We are a toy company with our own tool room and hand-assembly lines, and our range lacks a dinosaur that moves. We want a remote-controlled toy robot dinosaur, a Tyrannosaurus with a hand controller, for children of six and over.

1. We need 100,000 sets a year. The drives must be complete units that the line can run and test before they go into the body.
2. It travels on hard, level indoor floors at 0.15 m/s or more: forward, backward, and spinning on the spot either way. It should look as if it stands on two feet, with whatever moves it out of sight.
3. The toy is at most 205 mm high, 360 mm long with its tail straight, and 120 mm wide. The controller is at most 130 x 70 x 40 mm.
4. The set weighs at most 600 g with cells.
5. Toy and controller run on AA cells (IEC R6, up to 14.5 mm across and 50.5 mm long). The toy plays for 2 hours on one set of rechargeable cells.
6. By hand, the head turns at least 12° each way and the arms swing through at least 50°; both stay where they are put. The mouth can be pressed shut and opens again by itself. The tail sways as the toy moves.
7. It roars, and its eyes and mouth light up.
8. The controller gives at least eight commands and works from any side of the toy at 4 m.
9. It meets EN 71-1 and EN IEC 62115. Cells are reached only with a tool, and a reversed cell does no harm.
10. It survives a fall of 850 mm. It also takes a child's grip of 25 N: sideways on the snout or a hand, downward on the snout or chin, and up or down at the toes.

# The design

**What the brief asks of the machine**

A set of about 530 g leaves roughly 435 g for the toy, or 4.3 N. A fall from 850 mm then brings 0.435 x 9.81 x 0.85 = 3.6 J. Driving on a flat floor is a light load. The hard cases are a child's hands: pushing the toy against its gears, lifting it by a claw, and twisting the head or an arm.

**Rolling boots, not walking legs**

Walking suits the look but not the speed. With the hip 63 mm above the floor, a leg swinging 20° each way steps 2 x 63 x sin 20° = 43 mm. So 0.15 m/s needs 3.5 steps a second, and each step has to carry the weight about 36 mm sideways over one foot. I fix the legs and hide a driven wheel in each boot, with a free roller under each middle toe.

The wheels stand 10 mm behind the hip and the rollers 47 mm ahead, a wheelbase of 57 mm. I estimate the centre of mass 12 mm ahead of the hip, so the wheels carry 35/57 of the weight, about 2.6 N.

One motor with a swinging gear would give two motions. The brief wants four, so each wheel has its own motor.

**Two identical drives in a narrow body**

The motors are 130-size cans, 25 mm long with a 2 mm tail. Only 48 mm lies between the two gearboxes, and two motors end to end need 54 mm. So I make one gearbox, use it twice and turn the second half round. The motors then lie side by side, with their shafts 24 mm apart, and a tube on each gearbox holds the other's motor from behind. Pushed together, the two run on the bench as one unit.

Three spur stages, 8:34, 10:38 and 10:40, give 64.6:1. At 8,000 rpm the wheel turns at 124 rpm, and a 28 mm tyre makes that 0.18 m/s. A worm could do this in one stage, but at the same module of 0.5 its gear of 65 teeth would be more than 32 mm across, and would touch the floor under a 28 mm tyre.

- **Available:** 1 mN m x 64.6 x 0.7 = 45 mN m at each wheel.
- **To skid a tyre:** 1.3 N x 0.8 x 14 mm = 15 mN m, so the motors do not stall on an open floor.
- **To spin:** the rollers scrub sideways with about 1.65 N x 0.25, 57 mm from the turning centre. That asks about 4 mN m of each wheel.

The steel axle is 3 mm thick and runs in the acetal of case and cover. With 25 N on one wheel, its 2.8 mm seat sees 25 x 2.7 / 2.16 = 31 MPa, which is little for steel.

**A clutch for the child who pushes**

If the toy is pressed down and shoved, the load comes back through the teeth. A face clutch with 45° teeth sits between output gear and axle. With 7.9 N of spring, a mean radius of 6.15 mm and greased friction near 0.19, it begins to lift at 7.9 x 6.15 x tan 56° = 72 mN m. I expect it to let go at about 87 mN m. The output teeth, on a 10 mm pitch radius, then carry 8.7 N. Over 2.4 mm of width, with a form factor of about 0.3, that is 8.7 / (2.4 x 0.5 x 0.3) = 24 MPa, which acetal bears.

**Cells low in the base**

I allow 2.5 W as the mean in play, so two hours need 5 Wh. Two rechargeable cells of 1.2 V and 2 Ah hold 4.8 Wh and fall short. Three hold 7.2 Wh and give 3.6 V. They lie side by side along the chassis, where their 78 g keeps the toy steady.

Each plus contact is a rigid button that lies 0.5 mm behind moulded lips. A cell's nub reaches it and a flat minus end does not. The doors have captive screws. A resettable fuse sits on the toy's plus contact, ahead of all wiring.

**Shells split down the middle**

At 100,000 sets a year, injection moulding suits every plastic piece. Skull, jaw, torso and tail part on the centre plane, so that bosses, ribs and bearings draw sideways, and the screws that close them all go in from the right. The shells are ABS with walls of about 1.6 mm, 1.3 mm in the tail. Gears, gearbox cases and rollers are acetal because they run against other parts. The back panel is smoked polycarbonate that passes infrared, the eyes and tongue are tinted polycarbonate, and the tail tip is soft PVC.

**Joints that a hand moves**

The skull halves close round a flanged spigot on the torso. A 2 mm rubber ring in a 1.75 mm gap gives the friction that holds the head, and lugs stop it at 15° each way. With 25 N sideways on the snout, 51 mm from the neck's axis, each of the two lugs takes 25 x 51 / 22 = 58 N, about 4 MPa in shear.

Each arm turns on a peg with its own squeezed ring and swings through 60°. The upper arm is 9.3 x 6.4 mm. A force of 25 N sideways at the claw tip acts about 40 mm below the upper arm's root and 40 mm ahead of it. That is 25 x 40 / 63 = 16 MPa in bending and about 11 MPa in twist, together some 25 MPa. ABS yields near 40 MPa. An arm 5.4 mm thick would see some 34 MPa, with little left over. The 5 mm shoulder peg isn't worked out yet. It shares 25 x 63 = 1,600 N mm with the disc that bears on the shoulder; alone it would see some 130 MPa, so peg, disc and screw must be sized together before release.

A light coil spring holds the jaw open, and a peg in a curved slot stops it at both ends of its 15°. The tail has four free joints of 15° each way.

**Toes that take a lift**

The claws reach far ahead of the cell bay, the stiff part of the chassis. Two ribs, 1.2 mm thick and 9.5 mm high, run from inside each toe block back to cross ribs at the cell bay. Lifting a claw tip with 25 N puts about 25 x 48 = 1,200 N mm on them, or some 35 MPa in the ribs alone, before the floor plate helps.

**Link, light and sound**

Radio needs no line of sight, but it brings radio approvals. I choose infrared and put the receiver's lens in a hollow fin on the back, where it sees to the rear and both sides. The neck hides it from straight ahead, so a signal from there must come by reflection. If that fails at 4 m, a second receiver has to face forward, which isn't in the model yet. The lens points up, so its range for level signals has to be worked out too. The controller has nine keys on a silicone mat with carbon pills. Three LEDs light the eyes and tongue, and a 27 mm speaker sits behind slots in the right flank.

Lamp leads pass through the neck's 15 mm bore. Leads from cells and motors lie in loops in the torso that pay out about 100 mm, so they can be plugged in while the base lies beside the body.

**Order of building, and getting back in**

1. Build both gearboxes, push them together and run them.
2. Fit contacts, switch, nose cover, toes and drives to the chassis.
3. Build the tail from its tip forward.
4. Screw a leg and an arm to each torso half, then close the halves over tail, board and speaker.
5. Plug in the base and screw it up into the boots.
6. Lay the head up in its left half and close it round the neck.
7. Build the controller, fit the cells and test every key.

For repair, soft plugs come out over the ankle screws, and the taped back panel peels off to bare the rear torso screw.

**Check against the brief**

| Need | Result |
|---|---|
| 100,000 a year, testable drives | Drives met: both run as one unit on the bench. Volume not shown: mould cavities and line times are still to be worked out |
| 0.15 m/s, four motions, hidden running gear | Met by calculation, 0.18 m/s |
| Toy size | Met: about 183 high, 327 long, 105 mm wide |
| Controller size | Met: about 114 x 62 x 31 mm |
| 600 g | Met: 530 g |
| AA cells, 2 hours | Cells met. Hours not sure: 7.2 / 2.5 = 2.9 h on an assumed mean, but 2 / 1.2 = 1.7 h at the motors' rated torque; the current in play must be measured |
| Head 12° each way, arms 50° | Met: 15° and 60° |
| Poses hold, mouth reopens, tail sways | To be tested |
| Roar and lights | To be tested: speaker and lamps are in place, but the boards' circuits are only outlined |
| Eight commands | Nine keys are in place; their circuit and codes must still be designed |
| Any side at 4 m | To be tested |
| Cells behind a tool, reversed cell harmless | Met: both doors are screwed shut, and a reversed cell makes no contact |
| EN 71-1, EN IEC 62115 | Open: a broken arm may leave a sharp stump. The rest is to be tested; tooth tips are rounded to 0.5 mm and poles are marked |
| 850 mm fall, 25 N grip | To be tested, once the shoulder peg, disc and screw are sized |

The upper arm should bear about 40 N sideways. A harder pull may still break it and leave a sharp stump. That hazard stays open: the arm needs a tougher plastic or a thicker section.

These are the trade-offs I accept:

- I expect a claw to give about 4 mm under 25 N, which is still to be tested.
- The gearboxes clear the floor by only 1.9 mm, so rugs are out.
- Without encoders, programmed routines run on time and will drift.
- The moulds for legs and skull shut off at only 0.5 to 0.6° in places and need hardened inserts there.

design.py (build123d, millimetres) builds the pieces and their assembly, and ends with product, the parts list, where each made piece names the folder of its shop programs. Its other words: bodies: what moves as one, the first standing still; joins: how the copies of a body hold; joints: a tree, each at 0 in the pose drawn; stops: copies that meet at the end of a range; couples: gears, screws, belts and cables; rolls: how it runs on the floor; springs: their two ends; cables: drawn only; order: each copy with the way it comes from, and how far; show: about six seconds of the product at work; along: threaded on before the wire is fixed; beside: lies by the product; bends: pressed aside as the other moves; yearly: how many are made in a year; spec: the ratings, loads, sizes and flows of such a product; drives: what moves each axis. Part 1 of 4:

FILE: design.py
"""Remote-controlled toy Tyrannosaurus with its hand controller. The snout points to -x, its left side to -y, and x = 0 is the hip."""

import math
from collections import namedtuple
from functools import cache

from build123d import *


# ---------------------------------------------------------------- sizes
# Outlines are seen from the side (x, z) or from above (x, y); a third figure rounds a corner.
# A sloping side is (half width at x and z, x, z, rise along x, rise along z).

WALL = 1.6
GAP = 0.15  # between mouldings that lie on each other
Screw = namedtuple("Screw", "d length head")
BIG, SMALL = Screw(2.6, 8, 4.9), Screw(2, 6, 3.8)  # thread-forming pan heads
SPIGOT, SEAT = 0.8, 2.4  # a boss reaches this far past a seam; a screw's head bears this far before it
PEG_D, PEG_HOLE = 2.4, 2.5  # locating pegs
STOP_PLAY = 0.25  # beside a stop in its slot

# Axes
HIP = (0, 63)
SHOULDER, ARM_SWING, ARM_MIDDLE = (-40, 93), 30, 20
LEFT_ARM_RAISED, RIGHT_ARM_RAISED = 38, -3
NECK, NECK_LEAN, NECK_SWING = (-62.5, 112), 30, 15
JAW_PIVOT, JAW_SWING = (-63, 129), 15

# Neck joint
NECK_D, NECK_BORE, NECK_FLANGE_D, NECK_LUG_W, NECK_LUG_R = 18, 15, 23, 4, 13
NECK_DECK, NECK_RING_CORD, NECK_RING_ROOM, NECK_TOP = 2, 2, 1.75, 5.35
NECK_GAP = 0.02  # the ring presses the skull onto the torso, and so keeps its squeeze

# Skull
SKULL = [(-139.5, 137, 1), (-137.5, 151), (-133.5, 160), (-125, 166.5, 3), (-100, 169), (-73, 170), (-58, 164), (-54, 150), (-58, 137, 2), (-90, 132, 1)]
SKULL_FACE = [(-134, 139), (-134, 151), (-131.5, 159), (-124, 165), (-100, 166.5), (-78, 166.5), (-67, 161), (-63, 151), (-64, 141), (-90, 134)]
SKULL_SIDE = (10.4, -120, 146, 0.18, -0.24)
SKULL_BEVEL = [4.5, 3.5, 2.5, 1.5, 2, 4, 6, 7, 7, 2]
LIP = [(-140.5, 140, 0.5), (-139.5, 148), (-135.5, 152, 1), (-120, 147.5), (-108, 149), (-94, 151, 1), (-92, 136, 1), (-120, 135)]
LIP_FACE = [(-136, 141), (-136, 147), (-134, 149), (-120, 145), (-108, 147), (-96, 148.5), (-94, 138), (-120, 137)]
LIP_SIDE, LIP_BEVEL = (12.4, -120, 144, 0.2, 0), [4.5, 4.5, 4, 2.5, 2.5, 2.5, 2, 2]
CHEEK = [(-106, 145, 0.6), (-100, 152), (-95, 155.5, 1.5), (-88, 152, 1), (-69, 152, 1), (-65, 141, 1), (-69, 129, 1), (-86, 128, 1), (-101, 136)]
CHEEK_FACE = [(-98, 144), (-96, 148), (-93, 150), (-88, 148), (-73, 149), (-70, 141), (-72, 132), (-85, 131), (-95, 138)]
CHEEK_SIDE, CHEEK_BEVEL = (22.8, -85, 143, 0.12, 0), [7, 7, 6, 4, 3, 3, 3, 3, 5]
# Rows of (back x, z, throat x, z, half width, fullness)
NAPE = [(-47.5, 118.5, -75, 102.5, 16, 2), (-49.5, 126, -79, 109, 16.3, 2.1), (-48, 136, -82, 117, 16.8, 2.3), (-49, 147, -83, 125, 16.5, 2.4), (-54, 154, -84, 132, 14.5, 2.3), (-66, 157, -85, 139, 10, 2.2)]
NAPE_SPIKES = [[(-51, 150, 0.3), (-43.5, 144, 0.8), (-49.5, 141, 0.3)], [(-49.5, 137, 0.3), (-43.5, 127, 0.8), (-50.5, 126.5, 0.3)]]
SPIKE_W = 1.5
MOUTH = [(-150, 145, 1), (-135, 145), (-126, 143.5), (-119, 140.5, 1), (-112, 143.5), (-104, 144.5), (-95, 142), (-84, 133.5, 0.5), (-70.5, 133.5, 0.5), (-70.5, 119.5, 3), (-92, 108, 1), (-150, 108, 1)]
CHEEK_RIB = [(-76, 143.5), (-62.5, 139.3), (-62.1, 140.5), (-75.6, 144.7)]
# Behind the mouth a rib runs up from the deck, and a stay leads it on over the shut jaw into the brain case
NAPE_RIB, NAPE_RIB_FROM, NAPE_RIB_TO = [(-71.1, 109), (-69.6, 109), (-67.5, 137), (-69, 137)], 12, 16
CHEEK_STAY = [(-70.7, 135.4), (-69, 134.2), (-67, 141), (-68.8, 157), (-70.4, 157), (-68.7, 141.5)]
SKULL_SCREWS = [(-117, 157, 6.2), (-54, 146, 7.5), (-53.5, 127.5, 7)]  # on the right side, clear of the mask
JAW_PEG_D, JAW_STOP_R, JAW_STOP_AT = 5.2, 8.8, 267  # pivot and stop are alike
JAW_INSIDE, JAW_PAD_D = 17.3, 8.8  # pads on the skull bear the pegs close to their roots

# Mask, eye and crest
MASK = [(-101, 162), (-96.5, 170, 0.6), (-85, 174, 2), (-77, 175), (-69, 172, 1), (-66.5, 168.6, 0.5), (-59.5, 168.3, 1.5), (-57.5, 158), (-60, 150.5, 1), (-68, 150.5, 0.5), (-88, 150.5, 1), (-98, 154, 1)]
MASK_FACE = [(-99, 163), (-96, 167), (-86, 171), (-78, 171.5), (-72, 169), (-69, 163), (-64, 162), (-62, 159), (-64, 156), (-70, 158.5), (-86, 155), (-95, 159)]
MASK_T, MASK_BEVEL = 3.4, [2, 2, 2.5, 3, 4, 5, 5.5, 5, 3.5, 2.5, 2.5, 2]
BROW = [(-98.5, 165.5, 0.4), (-86, 175, 2), (-76, 176), (-68, 172.6, 1), (-66, 161.5, 0.6), (-74, 163), (-84, 166), (-92, 165)]
BROW_FACE = [(-94, 167), (-85, 171.5), (-77, 172.5), (-71, 170), (-69, 164.5), (-74, 165), (-84, 167.5), (-91, 166.3)]
BROW_T = 4.9
LID, LID_T = [(-99, 162.5, 0.3), (-86, 154.2, 0.6), (-73.5, 158.8, 0.4), (-73, 162.5, 0.3), (-86, 161, 0.3)], 4.4
STRAP = [(-67, 155, 0.5), (-60.5, 156.5, 0.5), (-56.5, 143, 1), (-58.5, 137, 0.5), (-58, 133, 0.5), (-64.5, 133, 0.5), (-64, 141, 1)]
STRAP_ROOT = [(-65.8, 152.5, 0.5), (-67.8, 159.5, 0.8), (-63.5, 160, 0.8), (-61.5, 152.5, 0.5)]
STRAP_W, STRAP_T = 22.8, 3
STRAP_HEEL = [(-64.2, 133.6), (-58.4, 133.6), (-58.4, 138), (-64.2, 138)]  # it laps behind the jaw's boss, above the jaw's sweep
JAW_BOSS_D, JAW_BOSS_UNDER, JAW_BOSS_W = 15.5, 22.2, 24.6
JAW_BOSS_RIB = [(-66.4, 135.4, 0.3), (-64.2, 130.6, 0.3), (-61.8, 130.6, 0.3), (-60, 135.6, 0.3)]
BROW_ROOM = [(-89, 168, 0.5), (-84.5, 172.2, 1), (-76, 173, 1), (-71, 170.8, 1), (-71, 165.5, 0.5), (-82, 165.5, 0.5)]
MASK_PEGS = [(-96, 158.5), (-66.5, 157.6)]
EYE, EYE_TILT, EYE_L, EYE_H, EYE_FLANGE = (-86, 163.5), 7, 21, 9.5, 1
LAMP_SOCKET, LEAD_L = 3.1, 4  # for a 3 mm LED
CONNECTOR_X, CONNECTOR_L, CONNECTOR_W, CONNECTOR_H, CONNECTOR_PITCH = -103, 11, 4.3, 3.2, 4.8  # one for each lamp, on top of the palate
CREST = [(-123, 162, 0.4), (-123, 167.5), (-116, 170, 2), (-95, 171), (-72, 172.5), (-55.5, 166), (-51.5, 155, 1), (-62, 153, 1), (-72, 162), (-100, 162)]
CREST_SIDE, HORN_W, MASK_FROM = (4.4, -72, 170, 0.03, 0), 2.2, 5.2
HORNS = [[(-115, 168.5, 0.4), (-108, 175.5), (-98, 179.5), (-94.5, 177), (-95.5, 168.5, 0.4)], [(-92, 169.5, 0.4), (-86, 178), (-75, 183.5), (-72, 181), (-74.5, 169.5, 0.4)],
         [(-68, 167, 0.4), (-59, 170), (-49, 171.5), (-47.5, 168), (-55, 156, 0.4)]]
CREST_RELIEF = [(-88, 168), (-86, 170.1), (-82, 170.1), (-81.7, 168)]  # over the skull's gates
CREST_LUGS = [(-107, 164.1), (-80, 165.6)]  # cross pins under the skull's roof

# Mouth
PALATE_Z, PALATE_T, TEETH_T = 146.6, 1.4, 1.9
TOOTH_TIP_R = 0.5  # no sharp points, as EN 71-1 asks
UPPER_GUM = [(-137.3, 2.6), (-132, 6), (-120, 8.2), (-105, 10.9), (-87, 14.1)]
UPPER_BITE = [(-140, 139.5), (-135, 137.5), (-132, 142), (-129.5, 136.5), (-127, 140.5), (-124, 135.5), (-119.5, 140), (-115.5, 134), (-111.5, 141.5), (-108, 136.5), (-104, 142), (-100, 137.5), (-97, 141.5), (-94, 137.5), (-91.5, 141), (-87.8, 139.9), (-85, 143)]
PALATE_TABS, PALATE_END, TAB_PLAY = [(-130, -125), (-116, -109)], -96, 0.1
CHIN = [(-127, 116, 0.5), (-126, 106), (-119, 100), (-110, 97, 2), (-101, 101, 2), (-85, 99.5), (-76, 103, 1), (-72, 118, 1), (-78, 135, 1), (-100, 130, 1)]
CHIN_FACE = [(-122, 114), (-121, 108), (-116, 106), (-108, 106), (-100, 108), (-88, 106), (-82, 108), (-80, 119), (-83, 131), (-100, 128)]
CHIN_SIDE, CHIN_BEVEL = (7.6, -120, 110, 0.26, 0.03), [3.5, 4, 5, 6.5, 7, 7, 6, 4, 2, 2]
JAW_LIP = [(-129.5, 113, 0.5), (-127.5, 107, 1), (-120, 106), (-99, 109, 1), (-88, 120, 1), (-93, 128, 1), (-118, 119, 1)]
JAW_LIP_FACE = [(-123.5, 112), (-123, 108.5), (-119, 107.5), (-100, 110.5), (-90, 120), (-94, 126), (-118, 117)]
JAW_LIP_SIDE, JAW_LIP_BEVEL = (8.8, -120, 110, 0.29, 0), [4.5, 4.5, 2, 2, 2, 2, 2]
JOWL = [(-97, 123, 0.6), (-77, 103.8, 1), (-69, 110), (-61, 118, 1), (-57.5, 127), (-58.5, 138, 1), (-93, 138, 1)]
JOWL_FACE = [(-89, 123), (-76, 110), (-71, 113), (-64, 120), (-60, 127), (-61, 135), (-82, 135)]
JOWL_SIDE, JOWL_BEVEL = (19.4, -85, 120, 0.1, 0), [4, 4, 3, 2, 1.5, 1.5, 2]
JOWL_TABS, JOWL_TAB_L, JOWL_TAB_W, JOWL_TAB_T, JOWL_TAB_AT = [(-90.5, 116.7), (-85.5, 111.9), (-80.8, 107.5)], 5, 2.6, 0.9, 46
JAW_RIM = [(-140, 110, 1), (-121, 110.5), (-108, 113), (-99, 118.5), (-92, 126), (-83, 133, 0.5), (-73.5, 133, 0.5), (-71.5, 132, 0.5), (-54, 132, 0.5), (-54, 150, 1), (-140, 150, 1)]
JOWL_T = 2.2  # it carries the jaw's peg
JAW_SCREWS = [(-110, 104, 4.2), (-88, 109, 10)]  # on the right side
MOUTH_FLOOR, MOUTH_TILT, FLOOR_T = (-120, 108), 12, 1.3
LOWER_GUM = [(-3.6, 2.2), (0.5, 5.3), (12, 8.3), (27, 12)]
LOWER_BITE = [(-6, 9), (-1, 9.9), (0.5, 4.6), (3, 9.3), (6.5, 4.8), (9.3, 10.4), (13, 5.5), (15.6, 11), (19, 7.2), (21.6, 12), (24.6, 8.6), (26.2, 11), (28, 7)]
FLOOR_TABS = [(3, 7), (16, 21)]
LINER = [(-1, 1.2), (1.8, 3), (12, 5.6), (27.4, 8.8), (28.5, 10.4), (40, 10.4), (41, 4.5), (48.5, 3.5)]
LINER_V, LINER_POSTS = 7, [6, 23]
THROAT_U, THROAT_END, THROAT_TOP, THROAT_W = 32, 40, 27, 10.2
THROAT_STEPS, THROAT_STEP_T = [16, 19.5, 23], 0.25
TONGUE = [(0.5, 0), (3, 3.5), (16, 7.5), (30.4, 6.5), (31.3, 0)]
TONGUE_V, TONGUE_H, TONGUE_PEGS, TONGUE_LAMP = 11.2, 7.8, [9.5, 26], 17.5
SPRING_U, SPRING_D, SPRING_WIRE, SPRING_L = 45, 6.4, 0.4, 27

# Torso: rows of (back x, z, belly x, z, half width, fullness) from the neck to the tail
TORSO = [(-50, 123, -77.5, 107, 15.6, 2), (-42.5, 110, -76.5, 95, 17, 2), (-33, 101.5, -75, 83, 20, 2.1), (-25, 94.5, -71.5, 69, 23, 2.2), (-18.5, 89.5, -64, 50, 25.5, 2.3), (-12, 88, -50, 35, 27, 2.5),
         (-4, 87, -30, 26, 27.8, 2.7), (6, 87, -4, 29, 27.8, 2.8), (18, 87, 18, 43, 26, 2.7), (33, 86.5, 34, 52, 21, 2.4), (52, 85.5, 52, 58, 13.8, 2.05)]
# Belly plates that lap like shingles: outline, the rows that they span, and how far they stand proud there
PLATES = [([(-84, 97), (-64, 107.5), (-60.5, 99.5), (-68, 95), (-84, 88)], (0.1, 2), (0.25, 1.9)),
          ([(-83, 90.5), (-68, 96.5), (-59, 101), (-56, 95), (-58, 84.5), (-66, 80.5), (-83, 75)], (0.7, 3), (0.25, 2.6)),
          ([(-82, 77.5), (-66, 82), (-56, 87), (-50, 82), (-49, 74), (-58, 69.5), (-66, 66), (-82, 57)], (1.8, 3.9), (0.25, 3)),
          ([(-81, 60), (-66, 67.5), (-58, 71), (-48, 76), (-43, 72), (-42, 60), (-51, 56), (-60, 50), (-72, 41)], (2.8, 4.8), (0.25, 3.2)),
          ([(-71, 44), (-60, 51.5), (-51, 57.5), (-41, 61.5), (-35, 60), (-32.5, 53), (-35.5, 47), (-39, 41), (-45, 37), (-52, 26)], (3.8, 5.8), (0.25, 2.8))]
BACK_SPIKES = [[(-48.5, 116.5, 0.3), (-39.5, 115, 0.8), (-43.5, 109, 0.3)], [(-41.5, 107, 0.3), (-30.5, 106, 0.8), (-34, 100.5, 0.3)], [(-31.5, 98.5, 0.3), (-21.5, 98, 0.8), (-25, 92.8, 0.3)]]
SHOULDER_D, SHOULDER_W, SHOULDER_T = 20.6, 29, 3.3
UNDERSIDE = [(-14.5, 15), (-14.5, 51.5), (25, 51.5), (35, 44), (35, 15)]  # open over the drives
TORSO_SCREWS = [(-66, 87, 11), (-26, 84, 14), (-36, 37, 14), (30, 79, 12)]  # on the right side
LEG_SCREWS, LEG_SEAT, LEG_SEAT_T = [(-14, 63), (14, 63)], 28.5, 2.6  # from inside
RECEIVER_X, RECEIVER_Z, RECEIVER_L, RECEIVER_W, RECEIVER_T, RECEIVER_LENS, RECEIVER_LEGS = 4.5, 85.2, 7, 5, 2.8, 4.6, 2.2
SPEAKER, SPEAKER_D, SPEAKER_Y, SPEAKER_T = (-43, 63), 27, 13, 4.5  # in the right flank
CLAMP_SPAN, CLAMP_AT, CLAMP_W = 36, 130, 6
FOAM_T, FOAM_ROOM = 1.5, 1  # between the speaker and its clamp
SOUND_SLOTS, SOUND_SLOT_PITCH = [11, 16, 18, 16, 11], 3.4  # lengths
BOARD, BOARD_L, BOARD_H, BOARD_T, BOARD_Y = (-2, 66), 46, 30, 1.6, 11
BOARD_HOLES = [(-19.5, 11.5), (19.5, -11.5)]
PLUGS, LAMP_PLUG, RECEIVER_PLUG, PLUG_TOP = [(-10, 11), (1.5, 11), (12, 11), (-17.5, 5)], (-11, -10.5), (12.3, -11.5), 8  # on the board: cells, right motor, left motor, speaker
SPEAKER_TAGS = [(9.6, -4.2), (7, -7.8)]
PANEL = [(-17, 96, 1), (-17, 87, 1), (-13, 79, 1), (12, 72, 1), (29, 71.5, 1), (41.5, 77, 1), (41.5, 96, 1)]
PANEL_FIN, PANEL_FIN_W, PANEL_FIN_LEAN = [(-13.5, 86.5, 0.3), (-12, 90.5), (16, 96.5, 1), (18.8, 86, 0.3)], 3.7, 8
FIN_FOOT, FIN_FOOT_TOP = [(-14, 2.6), (-2, 4.2), (19, 4.2)], 89.5
FIN_ROOM = [(-3, 85), (-3, 90.6), (14.9, 94.4), (16.9, 85)]
PANEL_PLAN = [(-18, 16.4), (-2, 16.7), (7, 19.9), (17, 23.6), (27, 25.5), (43, 25.5)]
PANEL_PEGS = [-7, 23]

# Arm, hanging, about the shoulder
ARM_Y, ARM_DISC_D = SHOULDER_W + 0.1, 16.4
UPPER_ARM, UPPER_ARM_T = [(-5.4, -3, 0.5), (-7.7, -22, 0.5), (1.7, -24.5, 0.5), (3.9, -3, 0.5)], 6.4
ARM_DISC_T, ARM_HUB_T = 4.2, 6
FOREARM = [(3, -26, 0.6), (-7, -19), (-20, -13), (-35, -15), (-44, -23, 1), (-38, -28, 1), (-22, -31, 1.5)]
FOREARM_FACE = [(-2, -25.3), (-9, -22), (-20, -18), (-33, -19), (-39, -23), (-36, -26), (-22, -29.3)]
FOREARM_ROOM = [(-8, -24.5, 0.6), (-13, -19.8), (-21, -16), (-33, -17.2), (-39, -22, 1), (-36, -25, 1), (-22, -28.8, 1.5)]
ELBOW_CORE = (-4.6, -24.4)
FOREARM_W, FOREARM_BEVEL = 37.5, [3.5, 4, 4.5, 4.5, 4, 2, 1.5]
HAND = [(-41, -21.5, 1), (-48, -30), (-46, -41), (-41.5, -48, 1.2), (-38, -47, 1.2), (-37, -36, 0.8), (-31, -40), (-22, -43.5, 1.2), (-20, -40, 1.2), (-28, -32), (-29.5, -23, 1)]
HAND_FROM, HAND_TO = 31.2, 35.6
ARM_PEG_D, ARM_RING_CORD, ARM_RING_ROOM, WASHER_T = 5, 1.5, 1.1, 0.8
ARM_STOP_R, ARM_STOP_W, ARM_STOP_ARC, ARM_STOP_H = 6.5, 2.6, 8, 2  # two opposite lugs, each reaching this angle to either side

# Legs
THIGH = [(-31.5, 61), (-27, 78), (-11, 85.5), (9, 83.5), (27, 74), (37.5, 59), (33, 42), (8, 32), (-16, 34.5), (-28, 46)]
THIGH_FACE = [(-19, 62), (-16, 73), (-6, 79), (6, 78), (16, 71), (20, 58), (17, 47), (4, 42), (-9, 44), (-17, 52)]
THIGH_W, THIGH_ROUND = 43, [9, 10, 11, 12, 14, 16, 14, 9, 8, 8]
BOOT = [(-35.5, -6, 1), (-35.5, 21, 3), (-23, 34), (-6, 53, 3), (22, 57), (38, 54), (37, 30), (40, 14), (41, -6, 1)]
BOOT_WAIST = [(-30.5, -6), (-29.5, 12), (-18, 25), (-3, 49), (20, 52), (35, 48), (34, 30), (37.5, 14), (38.5, -6)]
BOOT_FACE = [(-24, -4), (-23, 10), (-13, 21.5), (1, 44), (9, 44.5), (16, 41), (19, 29), (21, 14), (22, -4)]
BOOT_ROUND = [6, 5, 4, 5, 10, 18, 18, 17, 17]
BOOT_SIDE = (50.6, 0, 3, 0, -0.15)
SKIRT_Z = 3
HIP_CAP_D, HIP_CAP_T, HIP_PEGS = 23, 1.4, [(-4.6, 7.4), (6.2, -6.2)]
HIP_STRIPES = [[(-8.6, 0.5), (-3.5, 5.6), (4.2, 7.6)], [(-6, -5), (-0.5, 0.8), (7.8, 3.6)], [(-0.8, -8.4), (3, -4.2), (8.6, -1.6)]]
STRIPE_W = 2.4
ANKLE_Z, PLUG_D, ANKLE_SEAT, ANKLE_UNDER = 37.5, 9, 41.6, 39.9
BOOT_SCREWS, BOOT_BOSS_TOP, BOOT_RIB_T = [(-15, 44.6), (32.6, 27.2)], 14.2, 1.4  # up through the chassis into each boot
PLUG_GRIP = 0.5  # the plug is soft, and is picked out to reach its screw

# Tail: each segment's length between pivots, then (middle z, radius) at its front and rear rim
TAIL_ROOT, TAIL_SWING, TAIL_BENT, TAIL_WALL = 42, 15, 11, 1.3
TAIL = [(26, (72, 13.6), (76, 10)), (24, (76.3, 9.8), (79.5, 7.8)), (31, (79.8, 7.5), (82.3, 5.2))]
TAIL_ROOT_RIM = (71.8, 14.6)
TAIL_RIMS = [(5.5, 8), (3.8, 6.5), (3.5, 6), (3, 5)]  # how far the rim behind each pivot reaches, on top and at the sides
TAIL_SPIKES = [(9, 21, 4.5), (9, 18, 3.5), (21, 30, 3)]  # from, to, height
TAIL_PEG_D, TAIL_SHOULDER_D, TAIL_BEARING, TAIL_FLOAT = 3, 4.6, 2.4, 0.12  # each peg runs in a pad of the wall
TAIL_SCREW_FROM, TAIL_SCREW_DEPTH, TAIL_PIN_X = 8.5, 4.3, 5.8  # a screw on the right side, before the rear pivot, and a pin in the knuckle
TIP = [(6.4, 87.3, 6.4, 77.7, 4.8, 2), (20, 86.8, 20, 78.8, 3.9, 2), (35, 85, 35, 79.4, 2.8, 2), (49, 82.8, 49, 78.9, 2, 2), (63, 79.8, 63, 77.4, 1.2, 2)]
TIP_FIN = [(9, 86, 0.3), (10, 87.8), (24, 88, 0.6), (24.5, 85, 0.3)]
TIP_GROOVE, TIP_GROOVE_W = [(9.5, 84.4), (22, 83.8), (37, 82.2)], 2.6  # cores it out from below

# Feet, about the middle of each foot
TOES_Y, TOES_W, TOES_FROM, TOES_TO, TOES_H = 35.6, 13.3, -44, -28, 20.5
BIG_CLAW = [(-73, -2, 0.6), (-72.5, 11), (-66.5, 22), (-53, 28.5, 1), (-47, 23.5, 0.5), (-42, 23.5, 1), (-38, 17, 0.5), (-38, -2, 0.3)]
CLAW_RIDGE = [(-74.5, -2, 0.6), (-74, 11.5), (-67.5, 23.3), (-52.6, 30.2, 1), (-46.5, 25, 0.5), (-41.5, 25, 1), (-36.5, 18.5, 0.5), (-41, 16, 0.5), (-62, 16, 1), (-67, -2, 0.3)]
SIDE_CLAW = [(-70.5, -2, 0.8), (-69, 12), (-59, 22), (-45, 26, 1), (-40.5, 22.3, 0.5), (-36, 22.3, 1), (-33, 17, 0.5), (-33, -2, 0.3)]
BIG_CLAW_W, RIDGE_W, SIDE_CLAW_W, CLAW_PITCH, CLAW_SPLAY = 5.4, 2.2, 2.25, 11.4, 5
SOLE = [(-80, 2.6), (-65, 2.6), (-60, 6), (-56.5, 6), (-54.5, 3.9), (-10, 3.9)]
TOE_SCREWS = [(-36, 6.5), (-36, -6.5)]
SPUR, SPUR_Y, SPUR_W = [(27, 3, 0.3), (27.4, 23.5, 0.6), (37, 20.5), (46, 12), (43.5, 8), (34, 3, 0.5)], 45.3, 2.1
SPUR_GUSSET, SPUR_GUSSET_X = [(36.6, 3), (44, 3), (44, 16.5), (36.6, 8)], (27.3, 29.1)  # inside the boot
ROLLER_X, ROLLER_D, ROLLER_W, ROLLER_STUB_D = -47, 11, 5, 3

# Chassis and nose housing
FLOOR_Z, DECK_Z, PAD_Z, SOCKET_H = 2.4, 3.9, 6.2, 1.2
CHASSIS = [(-62, 12), (-31, 12), (-30.2, 22.6), (-44, 22.6), (-44, 30.4), (-54.2, 30.4), (-54.2, 40.8), (-44, 40.8), (-44, 48.4), (-28.2, 48.4), (-28.2, 42), (-26, 44.5), (-22, 48), (21, 48.2), (29, 45.5), (34.5, 36), (36.5, 22), (37.6, 0)]
NOSE_FROM, NOSE_TO, NOSE_W, NOSE_H = -62, -33.4, 12, 16.5
NOSE_SCREWS = [(-56.5, 0), (-39, 0)]
SWITCH_X, SWITCH_TRAVEL, SWITCH_EARS, SWITCH_PIN_Z = -48, 3, (7.5, -7.5), 8
# A pair of ribs carries the nose housing back to the cell bay, and a pair each toe block, by way of two cross ribs
RIB_T, RIB_TOP, RIB_DRAFT, RIB_ROOT_R, RIB_PLAY = 1.2, 20.2, 0.5, 0.4, 0.5
NOSE_RIB, NOSE_RIB_Y = [(-44.6, 6.5), (NOSE_TO, 12.5), (-25, RIB_TOP)], 3.6
TOE_RIB_FROM, TOE_RIB_Y, TOE_RIB_TOP, TOE_RIB_BEND, TOE_RIB_REACH = -41.9, 3.4, 13.4, 2.2, 10  # each bends outward round the roller, and ends behind the toe block's front wall
CROSS_RIB, CROSS_RIB_X = [(23, RIB_TOP), (40, TOE_RIB_TOP), (44, 5)], (-24.8, -11.6)

# Cell bay for AA cells (IEC R6, 14.5 x 50.5 at most), about its middle on the door's outer face
CELL_D, CELL_L, CELL_PITCH = 14.3, 50.3, 14.9
BAY_L, BAY_H, BAY_WALL, DOOR_T, CELL_Z = 55.1, 16.7, 1.3, 1.5, 9.1
BAY_X, DOOR_SCREW_X, DOOR_SEAT, DOOR_SLIDE, DOOR_HOOK_Y = 3.6, -32, 1.8, 2, 7
DOOR_BOSS_H, KEEPER_D, KEEPER_T, DOOR_SCREW_NECK = 3.4, 3.8, 0.4, 1.4
CONTACT_T, CONTACT_H, CONTACT_GAP, CONTACT_TAB, CONTACT_BARB = 0.3, 13.2, 2.1, 5, 0.28  # the plates end above the door's hooks
CONTACT_RIB, CONTACT_SLOT, CONTACT_LIP, CONTACT_WEDGE = 1.8, 0.9, 2, 3.5  # the slots narrow at their ends, and wedge the plates against the wall
BUTTON_D, BUTTON_H = 5, 1.1  # it lies 0.5 behind the ribs' lips: a cell's plus nub reaches it, a flat minus end doesn't
CELL_SPRING_D, CELL_SPRING_TOP_D, CELL_SPRING_WIRE = 8.6, 5.4, 0.6  # 4.4 N on the shortest cell, 6.5 N on the longest
CRADLE_X, CRADLE_T, CRADLE_H, CRADLE_D = 12.5, 1, 5, 14.6  # two ribs keep the cells in line with their contacts
POLE_MARK_X, POLE_MARK_L, POLE_MARK_W, POLE_MARK_DEPTH = 19, 6, 1.2, 0.3
FUSE_D, FUSE_T, FUSE_LEGS, FUSE_PITCH = 7.4, 3, 4.6, 5

# Drive, about the axle: x along the toy, y up, z outward from the middle
AXLE_X, WHEEL_D, TYRE_T = 10, 28, 1.8
MODULE, SHIFT, BACKLASH = 0.5, 0.4, 0.05
PINION_TEETH, FIRST_TEETH, SECOND_TEETH, OUTPUT_TEETH, SMALL_TEETH = 8, 34, 38, 40, 10
SECOND_AT, FIRST_AT, MOTOR_AT, CENTRE_PLAY = 125, 40, 20, 0.1
PIN_D, PIN_L, PIN_FROM, RUNNING_BORE = 2, 12, 23, 2.1
AXLE_D, AXLE_BORE, WHEEL_SEAT_D = 3, 3.1, 2.8
CASE_FROM, CASE_T, CASE_TO, COVER_TO, CASE_DRAFT = 24, 1.4, 34.4, 35.8, 1.1
FIRST_PLANE, SECOND_PLANE, THIRD_PLANE, GEAR_W = 25.8, 28.4, 31.5, 2.2
CASE = [(-7, -12.1, 5), (7, -12.1, 5), (11, -7.8, 0.5), (18.8, -7.8, 0.4), (18.8, 6, 3), (17, 14, 3), (16.8, 32, 4), (2, 31, 3), (-12.5, 27.5, 4), (-19.8, 17, 5), (-19.8, -7.8, 0.4), (-11, -7.8, 0.5)]
CASE_SCREWS, CASE_FEET, FOOT_W, FOOT_H = [(14.6, 11.5), (13.4, 28.6), (-10.2, 24.9)], [16.8, -17.8], 3.8, 7
DOWEL_D, DOWEL_H, DOWEL_Z = 2, 2, 26.2  # on the chassis, one under each foot
MOTOR_D, MOTOR_FLAT, MOTOR_L, MOTOR_NOSE_D, MOTOR_TAIL_D, MOTOR_TAIL_L = 20, 15, 25, 6, 10, 2  # the 130 can
SLEEVE_L, MOTOR_PLAY = 9, 0.3
MOTOR_TAG = (3.2, 7, 3)
WHEEL_FROM, WHEEL_W, WHEEL_BORE, WHEEL_LIP, WHEEL_FLOOR, TYRE_STRETCH = 37, 7, 2.76, 1, 1.2, 0.3
BOSS_TO, BEARING_FROM, BEARING_TO = 36.3, 35.4, 37.4  # on the cover: over the gear pins, and round the axle
# Teeth, bores and the clutch's faces get silicone grease, 0.3 g a gearbox. So greased, the clutch's 45 degree teeth
# begin to lift at 72 mN m (7.9 N on the spring) and let go at 87 mN m (9.4 N), either way round
CLUTCH_R, CLUTCH_FROM, CLUTCH_TO, CLUTCH_SLIP = 6.9, 32.5, 34.1, 0.087
CLUTCH_TEETH, CLUTCH_TOOTH_H, CLUTCH_TEETH_FROM = 8, 0.5, 5.4
CLUTCH_HUB_D, CLUTCH_HUB_TO = 8.2, 34.9
COLLAR_AF, COLLAR_FROM, COLLAR_TO = 5, 33.5, 35.2  # the axle's hexagon drives the clutch, and takes the spring's thrust
CLUTCH_SPRING_D, CLUTCH_WIRE = 4.2, 0.5
CLIP_FROM, CLIP_T, CLIP_D, CLIP_GROOVE_D = 26.4, 0.4, 6, 2.5  # E-clip JIS B 2805

# Controller, about the middle of its key pad on the floor; its tip points to -x
REMOTE = [(-30.5, 0), (-28, 17), (-12, 31), (10, 31), (24, 22), (37, 19.5), (48, 22), (61, 24.8), (73, 18), (74, 0)]
REMOTE_FACE = [(-24, 0), (-22, 13), (-9.5, 24.5), (8, 24.5), (22, 14), (37, 11), (48, 13), (59, 15.5), (66, 11), (67, 0)]
REMOTE_SOLE = [(-22, 0), (-20, 12), (-9, 22), (8, 23), (24, 19), (37, 17.6), (48, 18.5), (63, 20.3), (69.5, 15), (70, 0)]
REMOTE_SEAM, REMOTE_TOP, REMOTE_ROUND = 14, 27.4, 9
TRIM_R, TRIM_T, TRIM_GAP = 26.5, 1.1, 0.08
TRIM = [(14, 18), (25, 6.5), (37, 4.2), (47, 6), (56.5, 11), (64, 7), (70.5, 7, 0.6)]
DIAMONDS = [(28.5, 2.7, 2), (37, 2.5, 1.9), (44.5, 2, 1.5)]
BEZEL_D, BEZEL_TOP = 44, 29.2
KEY_RING_R, KEY_COUNT, KEY_D, CENTRE_KEY_D, THUMB_D, THUMB_X = 13.8, 7, 8, 13, 14, 56.5
KEY_SEAT, KEY_TOP, KEY_TRAVEL = 26, 31, 1
KEY_GUIDE_W, BEZEL_LUG_W = 1.2, 4  # they keep the keys and the bezel from turning
PILL_D, PILL_T = 3.5, 0.5
END_PAD_X, END_PAD_W, END_PAD_H = 75.2, 10.5, 5.5
NUB = [(-26, 6.4), (-29.5, 5.4), (-34, 3.6)]
EMITTER_X = -30
REMOTE_BAY_X, REMOTE_BOARD_Z, MAT_T = 35, 19.6, 1
REMOTE_SCREWS = [(-10, 23.6, 7.5), (-10, -23.6, 7.5), (67.2, 0, 7.5)]  # underneath
REMOTE_BOARD_R, REMOTE_BOARD_END, REMOTE_BOARD_W = 20.5, 61.8, 7.5
REMOTE_WIRE_PADS, EMITTER_PADS = (2.5, 11), (-18.3, 1.8)
REMOTE_AT, REMOTE_TURN = (108, -62), -35


# ---------------------------------------------------------------- shaping tools

SIDE = Plane.XZ  # the side view: outlines in x and z, heights toward the toy's left
PLAN = Plane.XY


def slope(degrees):
    return math.tan(math.radians(degrees))


def polar(radius, degrees, centre=(0, 0)):
    return centre[0] + radius * math.cos(math.radians(degrees)), centre[1] + radius * math.sin(math.radians(degrees))


def rect(x0, x1, y0, y1, *r):
    return [(x0, y0, *r), (x1, y0, *r), (x1, y1, *r), (x0, y1, *r)]


def both_sides(half):
    """An outline that is symmetric about y = 0, from its one half."""
    return [*half, *((p[0], -p[1], *p[2:]) for p in reversed(half) if p[1])]


def inset(outline, by):
    """The outline with every side moved inward."""
    points = [Vector(p[0], p[1]) for p in outline]
    hand = math.copysign(1, sum(a.cross(b).Z for a, b in zip(points, points[1:] + points[:1])))
    normals = [Vector(0, 0, hand).cross(b - a).normalized() for a, b in zip(points, points[1:] + points[:1])]
    moved = [p + (m + n) * (by / max(1 + m.dot(n), 0.3)) for p, m, n in zip(points, normals[-1:] + normals, normals)]
    return [(q.X, q.Y, *p[2:]) for q, p in zip(moved, outline)]


def stretches(points, outline):
    """The poles of a closed line that curves round each point. Where the outline gives a third figure, it runs straight and turns a corner of about that radius."""
    runs = []
    for p, q, a, b in zip(points, points[1:] + points[:1], outline, outline[1:] + outline[:1]):
        start = min(a[2] / math.dist(a[:2], b[:2]), 0.4) if len(a) > 2 else None
        end = 1 - min(b[2] / math.dist(a[:2], b[:2]), 0.4) if len(b) > 2 else None
        runs.append((p + (q - p) * (start or end or 0.5), p + (q - p) * (end or start or 0.5), start and end))
    poles = []
    for before, p, (start, end, straight) in zip(runs[-1:] + runs, points, runs):
        poles += [(before[1], p, start), *([(start, end)] if straight else [])]
    return poles


def loop(points, outline):
    return Wire([Edge.make_bezier(*poles) if len(poles) > 2 else Edge.make_line(*poles) for poles in stretches(points, outline)])


def height(top, p):
    """top is a height, or a sloping plane: (height at u and v, u, v, rise along u, rise along v)."""
    return top[0] + top[3] * (p[0] - top[1]) + top[4] * (p[1] - top[2]) if isinstance(top, tuple) else top


def pad(foot, top, crown=0, edge=0, wall=0, base=-2, waist=None, rounded=False, draft=1.5, at=SIDE):
    """A sculpted boss: it rises from its foot, by way of its waist, to a flat crown (an outline, or an inset).
    The last `edge` of its height is a bevel, or is rounded. With `wall` it is the room inside; a negative wall grows it."""
    def ring(outline, below, more=0):
        heights = [height(top, p) - d for p, d in zip(outline, below)]
        return [Vector(*p[:2], height(top, p) - d) for p, d in zip(inset(outline, more + slope(draft) * (max(heights) - max(base, 0))), below)]

    count, waist = len(foot), waist or foot
    depth = edge if isinstance(edge, list) else [edge] * count
    rings = [[Vector(*p[:2], base) for p in inset(foot, wall + slope(draft) * min(base, 0))]]
    rings.append(ring(waist, [d + wall * (0.4 if d else 1) for d in depth], wall))
    if edge:
        rings.append(ring(crown if isinstance(crown, list) else inset(waist, crown), [wall] * count, wall * (0.3 if rounded else 0.4)))
    if not rounded:
        return Solid.make_loft([at * loop(r, foot) for r in rings], ruled=True)
    low, belt, high = rings
    knee = [b + (b - a) * (0.9 * (c.Z - b.Z) / (b.Z - a.Z)) for a, b, c in zip(low, belt, high)]
    patches = [Face.make_bezier_surface([list(poles) for poles in net]) for band in ((low, belt), (belt, knee, high)) for net in zip(*(stretches(r, foot) for r in band))]
    return at * Solid(Shell([*patches, Face(loop(low, foot)), Face(loop(high, foot))]))


def blade(outline, half, bevel, edge, wall=0, lean=1.2, at=SIDE):
    """A claw or spur that stands on the floor: its outline from the side, thinning upward, with a bevel on both flanks."""
    rings = [(1, bevel + 0.5 * wall, wall), (1, wall, edge + 0.5 * wall), (-1, wall, edge + 0.5 * wall), (-1, bevel + 0.5 * wall, wall)]
    return Solid.make_loft([at * loop([Vector(*p[:2], way * (half - less - slope(lean) * p[1])) for p in inset(outline, by)], outline) for way, by, less in rings], ruled=True)


def hull(rows, wall=0, past=2.0, span=None, draft=2, count=24):
    """The left half of a trunk, reaching `past` the seam. A row is (back x, z, belly x, z, half width, fullness).
    With `wall` it is the room inside; two walls taper from one to the other over `span`, the rows that it covers."""
    def between(t):
        k = max(min(int(t), len(rows) - 2), 0)
        t -= k
        beyond = lambda a, b: [2 * u - v for u, v in zip(a, b)]
        four = (rows[k - 1] if k else beyond(rows[0], rows[1]), rows[k], rows[k + 1], rows[k + 2] if k + 2 < len(rows) else beyond(rows[-1], rows[-2]))
        return [b + t * (c - a + t * (2 * a - 5 * b + 4 * c - d + t * (3 * (b - c) + d - a))) / 2 for a, b, c, d in zip(*four)]

    def section(less, ax, az, bx, bz, width, fullness):
        back, belly = Vector(ax, az), Vector(bx, bz)
        way, half, first = (back - belly).normalized(), (back - belly).length / 2 - less, math.cos(math.pi / 16)
        turns = [(k + 0.5) * math.pi / 8 for k in range(8)]
        arch = [(math.copysign((abs(math.cos(t)) / first) ** (2 / fullness), math.cos(t)), (width - less) * (math.sin(t) / first) ** (2 / fullness)) for t in turns]
        poles = [(back + belly) / 2 + way * (s * (half - slope(draft) * y)) + Vector(0, 0, y) for s, y in [(1, -past), *arch, (-1, -past)]]
        return SIDE * Wire([Edge.make_bspline(poles, [0, 0, *range(9), 8, 8], 2), Edge.make_line(poles[-1], poles[0])])

    (start, end), (first_wall, last_wall) = span or (0, len(rows) - 1), wall if isinstance(wall, tuple) else (wall, wall)
    steps = [k / (count - 1) for k in range(count)]
    return Solid.make_loft([section(first_wall + (last_wall - first_wall) * f, *between(start + (end - start) * f)) for f in steps])


def prism(outline, h0, h1, draft=0.7, at=SIDE):
    """A straight-sided block that narrows from h0 to h1."""
    ends = ((outline, h0), (inset(outline, slope(draft) * abs(h1 - h0)), h1))
    return Solid.make_loft([at * Wire.make_polygon([(*p[:2], h) for p in points]) for points, h in ends], ruled=True)


def turned(profile, centre=(0, 0), at=PLAN):
    """A round body from its profile of (radius, height)."""
    return at * (Pos(*centre) * Solid.revolve(Face(Wire.make_polygon([(r, 0, h) for r, h in profile])), 360, Axis.Z))


def post(centre, d, h0, h1, draft=0.7, at=SIDE, tip=0):
    """A boss or core pin of diameter d at h0 that narrows toward h1; `tip` chamfers that end."""
    r, way = d / 2 - slope(draft) * abs(h1 - h0), math.copysign(1, h1 - h0)
    return turned([(0, h0), (d / 2, h0), *([(r, h1 - way * tip), (r - tip, h1)] if tip else [(r, h1)]), (0, h1)], centre, at)


def block(x0, x1, y0, y1, z0, z1):
    return Solid.make_box(x1 - x0, y1 - y0, z1 - z0, Plane((x0, y0, z0)))


def other_side(shape):
    return shape.mirror(Plane.XZ)


def united(*solids):
    whole = solids[0]
    for solid in solids[1:]:
        whole = whole.fuse(solid)
    return whole


def right_side():
    return block(-200, 250, 0, 100, -50, 250)


def pillar(centre, screw, h0, h1, at=SIDE):
    """A boss for a thread-forming screw, with its mouth at h0."""
    return post(centre, 2 * screw.d - 0.1, h0, h1, -1.2, at)


def pilot(centre, screw, h0, h1, at=SIDE):
    """The cored hole of such a boss, with a lead-in."""
    way, r = math.copysign(1, h1 - h0), 0.41 * screw.d
    return turned([(0, h0 - way), (r + 0.3, h0 - way), (r + 0.3, h0), (r, h0 + 0.4 * way), (r - slope(1.1) * abs(h1 - h0), h1), (0, h1)], centre, at)


def well(centre, screw, at=SIDE):
    """The way in for a screw that closes two shells: the well for its head, its hole, and the socket for the other shell's boss."""
    r, socket = screw.head / 2 + 0.2, screw.d + 0.1
    return turned([(0, -1), (socket + 0.1, -1), (socket, SPIGOT + 0.1), (screw.d / 2 + 0.1, SPIGOT + 0.1), (screw.d / 2 + 0.1, SEAT), (r, SEAT), (r + 0.7, SEAT + 35), (0, SEAT + 35)], centre, at)


def closing_bosses(places, screw, wells, at=SIDE):
    """Inside one shell the screws' wells, inside the other their bosses."""
    return [post(p[:2], screw.head + 2.7, -4, 35, -1.2, at) if wells else pillar(p[:2], screw, -4, 35, at) for p in places]


def close_up(places, screw, wells, at=SIDE):
    """Cuts the wells, or adds the bosses' spigots and cores their holes. A place is (x, z, depth of the hole)."""
    if wells:
        add([well(p[:2], screw, at) for p in places], mode=Mode.SUBTRACT)
    else:
        add([post(p[:2], 2 * screw.d - 0.02, 0.5, -SPIGOT, 1, at, tip=0.25) for p in places])
        add([pilot(p[:2], screw, -SPIGOT, p[2], at) for p in places], mode=Mode.SUBTRACT)


def on_neck(u, w):
    """From across and along the neck's axis to x and z."""
    return polar(w, 90 + NECK_LEAN, polar(u, NECK_LEAN, NECK))


def on_jaw(u, v):
    """From along and above the floor of the mouth to x and z."""
    return polar(v, 90 + MOUTH_TILT, polar(u, MOUTH_TILT, MOUTH_FLOOR))


def leaning(origin, degrees):
    return Plane((origin[0], 0, origin[1]), x_dir=Vector(1, 0, 0).rotate(Axis.Y, -degrees), z_dir=Vector(0, 0, 1).rotate(Axis.Y, -degrees))


def arc_slot(centre, radius, start, end, width, h0, h1):
    """A curved bar with round ends."""
    rim = lambda r, a: Vector(*polar(r, a, centre), h0)
    nose = lambda a, way: Vector(*polar(width / 2, a + 90 * way, polar(radius, a, centre)), h0)
    inner, outer, middle = radius - width / 2, radius + width / 2, (start + end) / 2
    arcs = [(rim(outer, start), rim(outer, middle), rim(outer, end)), (rim(outer, end), nose(end, 1), rim(inner, end)),
            (rim(inner, end), rim(inner, middle), rim(inner, start)), (rim(inner, start), nose(start, -1), rim(outer, start))]
    return SIDE * Solid.extrude(Face(Wire([Edge.make_three_point_arc(*a) for a in arcs])), (0, 0, h1 - h0))


def stop_slot(centre, radius, start, end, width, h0, h1):
    """Clear of a stop's sides, and against it at both ends."""
    back = math.degrees((STOP_PLAY - 0.03) / radius)
    return arc_slot(centre, radius, start + back, end - back, width + 2 * STOP_PLAY, h0, h1)


NECK_PLANE = leaning(NECK, NECK_LEAN)
MOUTH_PLANE = leaning(MOUTH_FLOOR, MOUTH_TILT)


# ---------------------------------------------------------------- head


def raised(side, by):
    return (side[0] + by, *side[1:])


def skull_bodies(wall=0):
    """Brain case, cheek and nape."""
    return [pad(SKULL, SKULL_SIDE, SKULL_FACE, SKULL_BEVEL, wall, base=-2 - wall / 2), pad(CHEEK, CHEEK_SIDE, CHEEK_FACE, CHEEK_BEVEL, wall, base=-2.3 - wall / 2),
            hull(NAPE, wall, past=2.6 + wall / 2, count=14)]


def below_neck(w, draft=0.6):
    """All that lies below the height w on the neck's axis."""
    return prism([on_neck(*p) for p in rect(-22, 22, -12, w - slope(draft) * -5)], -5, 25, draft)


def above_neck(w, draft=0.6):
    return prism([on_neck(*p) for p in rect(-22, 22, w + slope(draft) * -5, 12)], -5, 25, draft)


def edge_tabs(gum, spans, v0, v1, more, at):
    """Tabs that stand out from a row of teeth; with `more`, their pockets."""
    width = lambda u: next(a[1] + (b[1] - a[1]) * (u - a[0]) / (b[0] - a[0]) for a, b in zip(gum, gum[1:]) if a[0] <= u <= b[0]) + 1.1 + more
    return [prism(both_sides([(a - more, width(a)), (b + more, width(b))]), v0 - more, v1 + more, 0, at) for a, b in spans]


def palate_seat():
    top = PALATE_Z + PALATE_T
    return united(prism(inset(both_sides(UPPER_GUM[:3]), -TAB_PLAY), top + TAB_PLAY, 138, 0, PLAN), *edge_tabs(UPPER_GUM, PALATE_TABS, PALATE_Z, top, TAB_PLAY, PLAN))


def floor_seat():
    return united(prism(inset(both_sides(LOWER_GUM[:2]), -TAB_PLAY), -TAB_PLAY, 8, 0, MOUTH_PLANE), *edge_tabs(LOWER_GUM, FLOOR_TABS, 0, FLOOR_T, TAB_PLAY, MOUTH_PLANE))


def jaw_boss_room():
    return post(JAW_PIVOT, JAW_BOSS_D + 1.2, JAW_INSIDE - 0.2, 30, -1.2)


def jaw_pad():
    """Round the jaw's bearing and its stop slot."""
    (x, z), r = JAW_PIVOT, JAW_PAD_D / 2
    front, low = polar(JAW_STOP_R, JAW_STOP_AT - JAW_SWING, JAW_PIVOT)
    return pad([(x - r, z + r), (front - r, low + 2), (front - r, low - r), (x + r - 0.6, low - r - 0.5), (x + r - 0.4, low + 4), (x + r + 0.4, z + r)], JAW_INSIDE - 0.25, base=11, draft=1)


def crest_slots():
    return [prism(rect(x - 1.7, x + 1.7, z, z + 8), -1, 1.35, 0) for x, z in CREST_LUGS]


def skull_half(right):
    brain, cheek, nape = skull_bodies()
    spring_seat = LINER_V + SPRING_L
    with BuildPart() as skull:
        add(united(brain, pad(LIP, LIP_SIDE, LIP_FACE, LIP_BEVEL, base=-1.7), cheek, nape))
        add([pad(spike, SPIKE_W, base=-1, draft=4) for spike in NAPE_SPIKES])
        add(jaw_pad())
        inside = [*closing_bosses(SKULL_SCREWS, BIG, right), below_neck(NECK_DECK, -0.6), post(EYE, 5.6, EYE_LAMP_Y + 1, 20, -3),
                  prism([on_jaw(*p) for p in rect(SPRING_U - 4.4, SPRING_U + 4.4, spring_seat - 1.2, spring_seat + 1)], -4, 25, -0.7), prism(CHEEK_RIB, 13, 25, -1.2),
                  prism(NAPE_RIB, NAPE_RIB_FROM, NAPE_RIB_TO, -1.2), prism(CHEEK_STAY, NAPE_RIB_FROM, 25, -1.2)]
        add(united(*skull_bodies(WALL)).cut(*inside), mode=Mode.SUBTRACT)
        add(post((SPRING_U, 0), SPRING_D + 0.3, spring_seat, spring_seat - 3, -5, MOUTH_PLANE), mode=Mode.SUBTRACT)
        add([pad(MOUTH, 40, base=-5, draft=0.6), below_neck(NECK_GAP, -0.6)], mode=Mode.SUBTRACT)
        add(right_side(), mode=Mode.SUBTRACT)
        # Bore for the neck, with the notches that its lugs stop in
        notch = NECK_LUG_W / 2 / math.cos(math.radians(NECK_SWING))
        flank = lambda u: (u, notch + abs(u) * slope(NECK_SWING))
        add([post((0, 0), NECK_D + 0.3, -1, NECK_DECK + 0.4, 0, NECK_PLANE), prism(both_sides([flank(u) for u in (-NECK_LUG_R - 0.4, 0, NECK_LUG_R + 0.4)]), -1, NECK_DECK + 0.4, 0, NECK_PLANE)], mode=Mode.SUBTRACT)
        # The jaw's bearing and stop slot, and room for the mask's boss
        add([post(JAW_PIVOT, JAW_PEG_D + 0.25, 13, 20, 0), stop_slot(JAW_PIVOT, JAW_STOP_R, JAW_STOP_AT - JAW_SWING, JAW_STOP_AT, JAW_PEG_D, 12.5, 20),
             jaw_boss_room()], mode=Mode.SUBTRACT)
        add([post(EYE, LAMP_SOCKET, 4, 20, 0), *(post(p, PEG_HOLE, 8, 25, 0) for p in MASK_PEGS)], mode=Mode.SUBTRACT)
        add(crest_slots(), mode=Mode.SUBTRACT)
        add(palate_seat(), mode=Mode.SUBTRACT)
        close_up(SKULL_SCREWS, BIG, right)
        if right:
            mirror(about=Plane.XZ, mode=Mode.REPLACE)
    return skull.part


def make_skull_left():
    return skull_half(False)


def make_skull_right():
    return skull_half(True)


EYE_NORMAL = Vector(-SKULL_SIDE[3], -1, -SKULL_SIDE[4])
EYE_PLANE = Plane((EYE[0], -height(SKULL_SIDE, EYE), EYE[1]), x_dir=Vector(1, -SKULL_SIDE[3] - SKULL_SIDE[4] * slope(EYE_TILT), slope(EYE_TILT)), z_dir=EYE_NORMAL)
EYE_LAMP_Y = height(SKULL_SIDE, EYE) - 5.6

def almond(more=0):
    a, b = EYE_L / 2 + 1.5 * more, EYE_H / 2 + more
    return [(-a, 0, 0.8), (-0.42 * a, -b), (0.42 * a, -b), (a, 0, 0.8), (0.42 * a, b), (-0.42 * a, b)]


def lens_pocket():
    return pad(almond(EYE_FLANGE + 3.3), 1.4, almond(EYE_FLANGE + 0.1), 1.4, base=-8, waist=almond(EYE_FLANGE + 0.7), draft=0, at=EYE_PLANE)


def mask_rooms():
    """Under the strap, and inside the brow."""
    return [pad(STRAP, STRAP_W - STRAP_T + 0.3, wall=-0.27, base=9), pad(BROW_ROOM, raised(SKULL_SIDE, 1.6), base=3)]


@cache
def make_mask_left():
    with BuildPart() as mask:
        add(pad(MASK, raised(SKULL_SIDE, MASK_T), MASK_FACE, MASK_BEVEL, base=MASK_FROM + 0.2))
        add(pad(BROW, raised(SKULL_SIDE, BROW_T), BROW_FACE, [1.2, 2.2, 2.6, 3, 2.5, 1.2, 1.2, 1.2], base=MASK_FROM))
        add(pad(LID, raised(SKULL_SIDE, LID_T), 0.9, 1.2, base=MASK_FROM + 2))
        add(mask_rooms(), mode=Mode.SUBTRACT)
        add([pad(STRAP, STRAP_W, 1.4, 1.4, base=STRAP_W - STRAP_T), pad(STRAP_ROOT, STRAP_W - 0.3, 1.1, 1.1, base=STRAP_W - STRAP_T + 0.1)])
        add(turned([(0, JAW_BOSS_UNDER), (JAW_BOSS_D / 2, JAW_BOSS_UNDER), (JAW_BOSS_D / 2 - 0.1, JAW_BOSS_W - 1.2), (4.5, JAW_BOSS_W), (3, JAW_BOSS_W), (2.6, JAW_BOSS_W + 0.6), (0.9, JAW_BOSS_W + 0.6), (0.6, JAW_BOSS_W + 0.1), (0, JAW_BOSS_W + 0.1)], JAW_PIVOT, SIDE))
        add(pad(JAW_BOSS_RIB, JAW_BOSS_W + 0.8, 0.6, 0.7, base=JAW_BOSS_UNDER + 0.7))
        for body in skull_bodies(-GAP):
            add(body, mode=Mode.SUBTRACT)
        behind_boss = post(JAW_PIVOT, JAW_BOSS_D, JAW_BOSS_UNDER, 14, -1)
        add(behind_boss, mode=Mode.SUBTRACT)
        add(behind_boss & prism(STRAP_HEEL, STRAP_W, STRAP_W - STRAP_T, 1.5))
        # Pocket for the lens's flange, and the flared eye socket
        add(lens_pocket(), mode=Mode.SUBTRACT)
        add(pad(almond(-0.1), 6, waist=almond(1.8), base=1, draft=0, at=EYE_PLANE), mode=Mode.SUBTRACT)
        add([post(p, PEG_D, height(SKULL_SIDE, p) + 0.9, height(SKULL_SIDE, p) - 2.4, 0, tip=0.3) for p in MASK_PEGS])
    return mask.part


def make_mask_right():
    with BuildPart() as mask:
        add(other_side(make_mask_left()))
    return mask.part


def make_eye_lens():
    with BuildPart() as lens:
        add(pad(almond(EYE_FLANGE), 1.3, base=0.1, at=PLAN))
        add(pad(almond(-0.15), 4.2, [(0.3 * p[0], 0.2 * p[1]) for p in almond()], 2.4, base=0.6, rounded=True, draft=3, at=PLAN))
    return lens.part


def make_crest():
    with BuildPart() as crest:
        add(pad(CREST, CREST_SIDE, 0.9, 0.9, base=-1))
        add([pad(horn, HORN_W, 1.2, 1.2, base=-0.7) for horn in HORNS])
        add(pad(SKULL, 10, wall=-GAP, draft=-1), mode=Mode.SUBTRACT)
        add([prism([(-70, 150), (-45, 150), (-49, 155.5), (-57, 157)], -2, 10, -1), prism(CREST_RELIEF, -2, 10, -1)], mode=Mode.SUBTRACT)
        for x, z in CREST_LUGS:
            add([prism(rect(x - 1.6, x + 1.6, z, z + 5.2), -0.5, 1.25, 0), post((x, z), 3.6, -0.4, 4, 1, tip=0.4)])
        add(right_side(), mode=Mode.SUBTRACT)
        mirror(about=Plane.XZ)
    return crest.part


def tooth_row(gum, root, tip):
    """A wall in the shape of a horseshoe that thins from its root toward the tips of the teeth."""
    line = both_sides(gum)
    inner = inset(line, TEETH_T)
    inner = [(gum[-1][0] + 2, p[1]) if q[0] == gum[-1][0] else p for p, q in zip(inner, line)]
    return prism(line, root, tip, 1.2, PLAN).cut(prism(inner, root - math.copysign(0.1, tip - root), tip + math.copysign(0.1, tip - root), -1.2, PLAN))


def bite(line, beyond):
    """All that lies past the teeth, up to the height `beyond`. Every second corner of the line is a tooth's tip, and is rounded."""
    face = Face(Wire.make_polygon([*line, (line[-1][0], beyond), (line[0][0], beyond)]))
    tips = [face.vertices().sort_by_distance(tip)[0] for tip in line[1:-1:2]]
    return SIDE * Solid.extrude(Pos(0, 0, -20) * face.fillet_2d(TOOTH_TIP_R, tips), (0, 0, 40))


def make_upper_teeth():
    top = PALATE_Z + PALATE_T
    with BuildPart() as teeth:
        add(tooth_row(UPPER_GUM, top, 132))
        add(bite(UPPER_BITE, 125), mode=Mode.SUBTRACT)
        add(prism([(-1.9, 136), (0, 142.5), (1.9, 136)], -141, -134.5, 0, Plane.YZ), mode=Mode.SUBTRACT)
        add(prism(inset(both_sides(UPPER_GUM), 0.5), top, PALATE_Z, 0, PLAN) & block(-150, PALATE_END, -20, 20, 140, 150))
        add(edge_tabs(UPPER_GUM, PALATE_TABS, PALATE_Z, top, 0, PLAN))
    return teeth.part


JAW_PEGS = [JAW_PIVOT, polar(JAW_STOP_R, JAW_STOP_AT, JAW_PIVOT)]


def jaw_bodies(wall=0):
    return [pad(CHIN, CHIN_SIDE, CHIN_FACE, CHIN_BEVEL, wall, base=-2 - wall / 2), pad(JOWL, JOWL_SIDE, JOWL_FACE, JOWL_BEVEL, wall * JOWL_T / WALL, base=-2.3 - wall / 2)]


def neck_room():
    return [turned([(0, -12), (19.5, -12), (17.4, 0), (17.4, 12), (0, 12)], at=NECK_PLANE), prism([(-76, 112), (-50, 106), (-50, 140), (-76, 140)], -5, JAW_INSIDE, 1)]


def jaw_half(right):
    with BuildPart() as jaw:
        add(united(*jaw_bodies(), pad(JAW_LIP, JAW_LIP_SIDE, JAW_LIP_FACE, JAW_LIP_BEVEL, base=-1.7)))
        for place in JOWL_TABS:
            corners = [polar(v * JOWL_TAB_W / 2, JOWL_TAB_AT + 90, polar(u * JOWL_TAB_L / 2, JOWL_TAB_AT, place)) for u, v, _ in rect(-1, 1, -1, 1, 0)]
            add(pad([(*p, 0.3) for p in corners], raised(CHIN_SIDE, JOWL_TAB_T), base=12, draft=2))
        add(united(*jaw_bodies(WALL)).cut(*closing_bosses(JAW_SCREWS, SMALL, right)), mode=Mode.SUBTRACT)
        add(pad(JAW_RIM, 40, base=-5, draft=0.6), mode=Mode.SUBTRACT)
        # Open behind, for the neck and the nape
        for room in neck_room():
            add(room, mode=Mode.SUBTRACT)
        add(right_side(), mode=Mode.SUBTRACT)
        for place in JAW_PEGS:
            add([post(place, JAW_PEG_D + 0.7, 19.8, JAW_INSIDE, 2), post(place, JAW_PEG_D, JAW_INSIDE + 0.5, 14.3, 0, tip=0.3)])
            add(post(place, 1.9, 14, 19, 1.2), mode=Mode.SUBTRACT)
        add(floor_seat(), mode=Mode.SUBTRACT)
        close_up(JAW_SCREWS, SMALL, right)
        if right:
            mirror(about=Plane.XZ, mode=Mode.REPLACE)
    return jaw.part


def make_jaw_left():
    return jaw_half(False)


def make_jaw_right():
    return jaw_half(True)


def make_lower_teeth():
    with BuildPart() as teeth:
        add(tooth_row(LOWER_GUM, 0, 15))
        add(bite(LOWER_BITE, 20), mode=Mode.SUBTRACT)
        add(prism([(-1.5, 11), (0, 5), (1.5, 11)], -7, -1.2, 0, Plane.YZ), mode=Mode.SUBTRACT)
        add(prism(inset(both_sides(LOWER_GUM), 0.5), 0, FLOOR_T, 0, PLAN))
        add(edge_tabs(LOWER_GUM, FLOOR_TABS, 0, FLOOR_T, 0, PLAN))
        with Locations([(u, 0) for u in LINER_POSTS]):
            Hole(PEG_HOLE / 2)
    return teeth.part
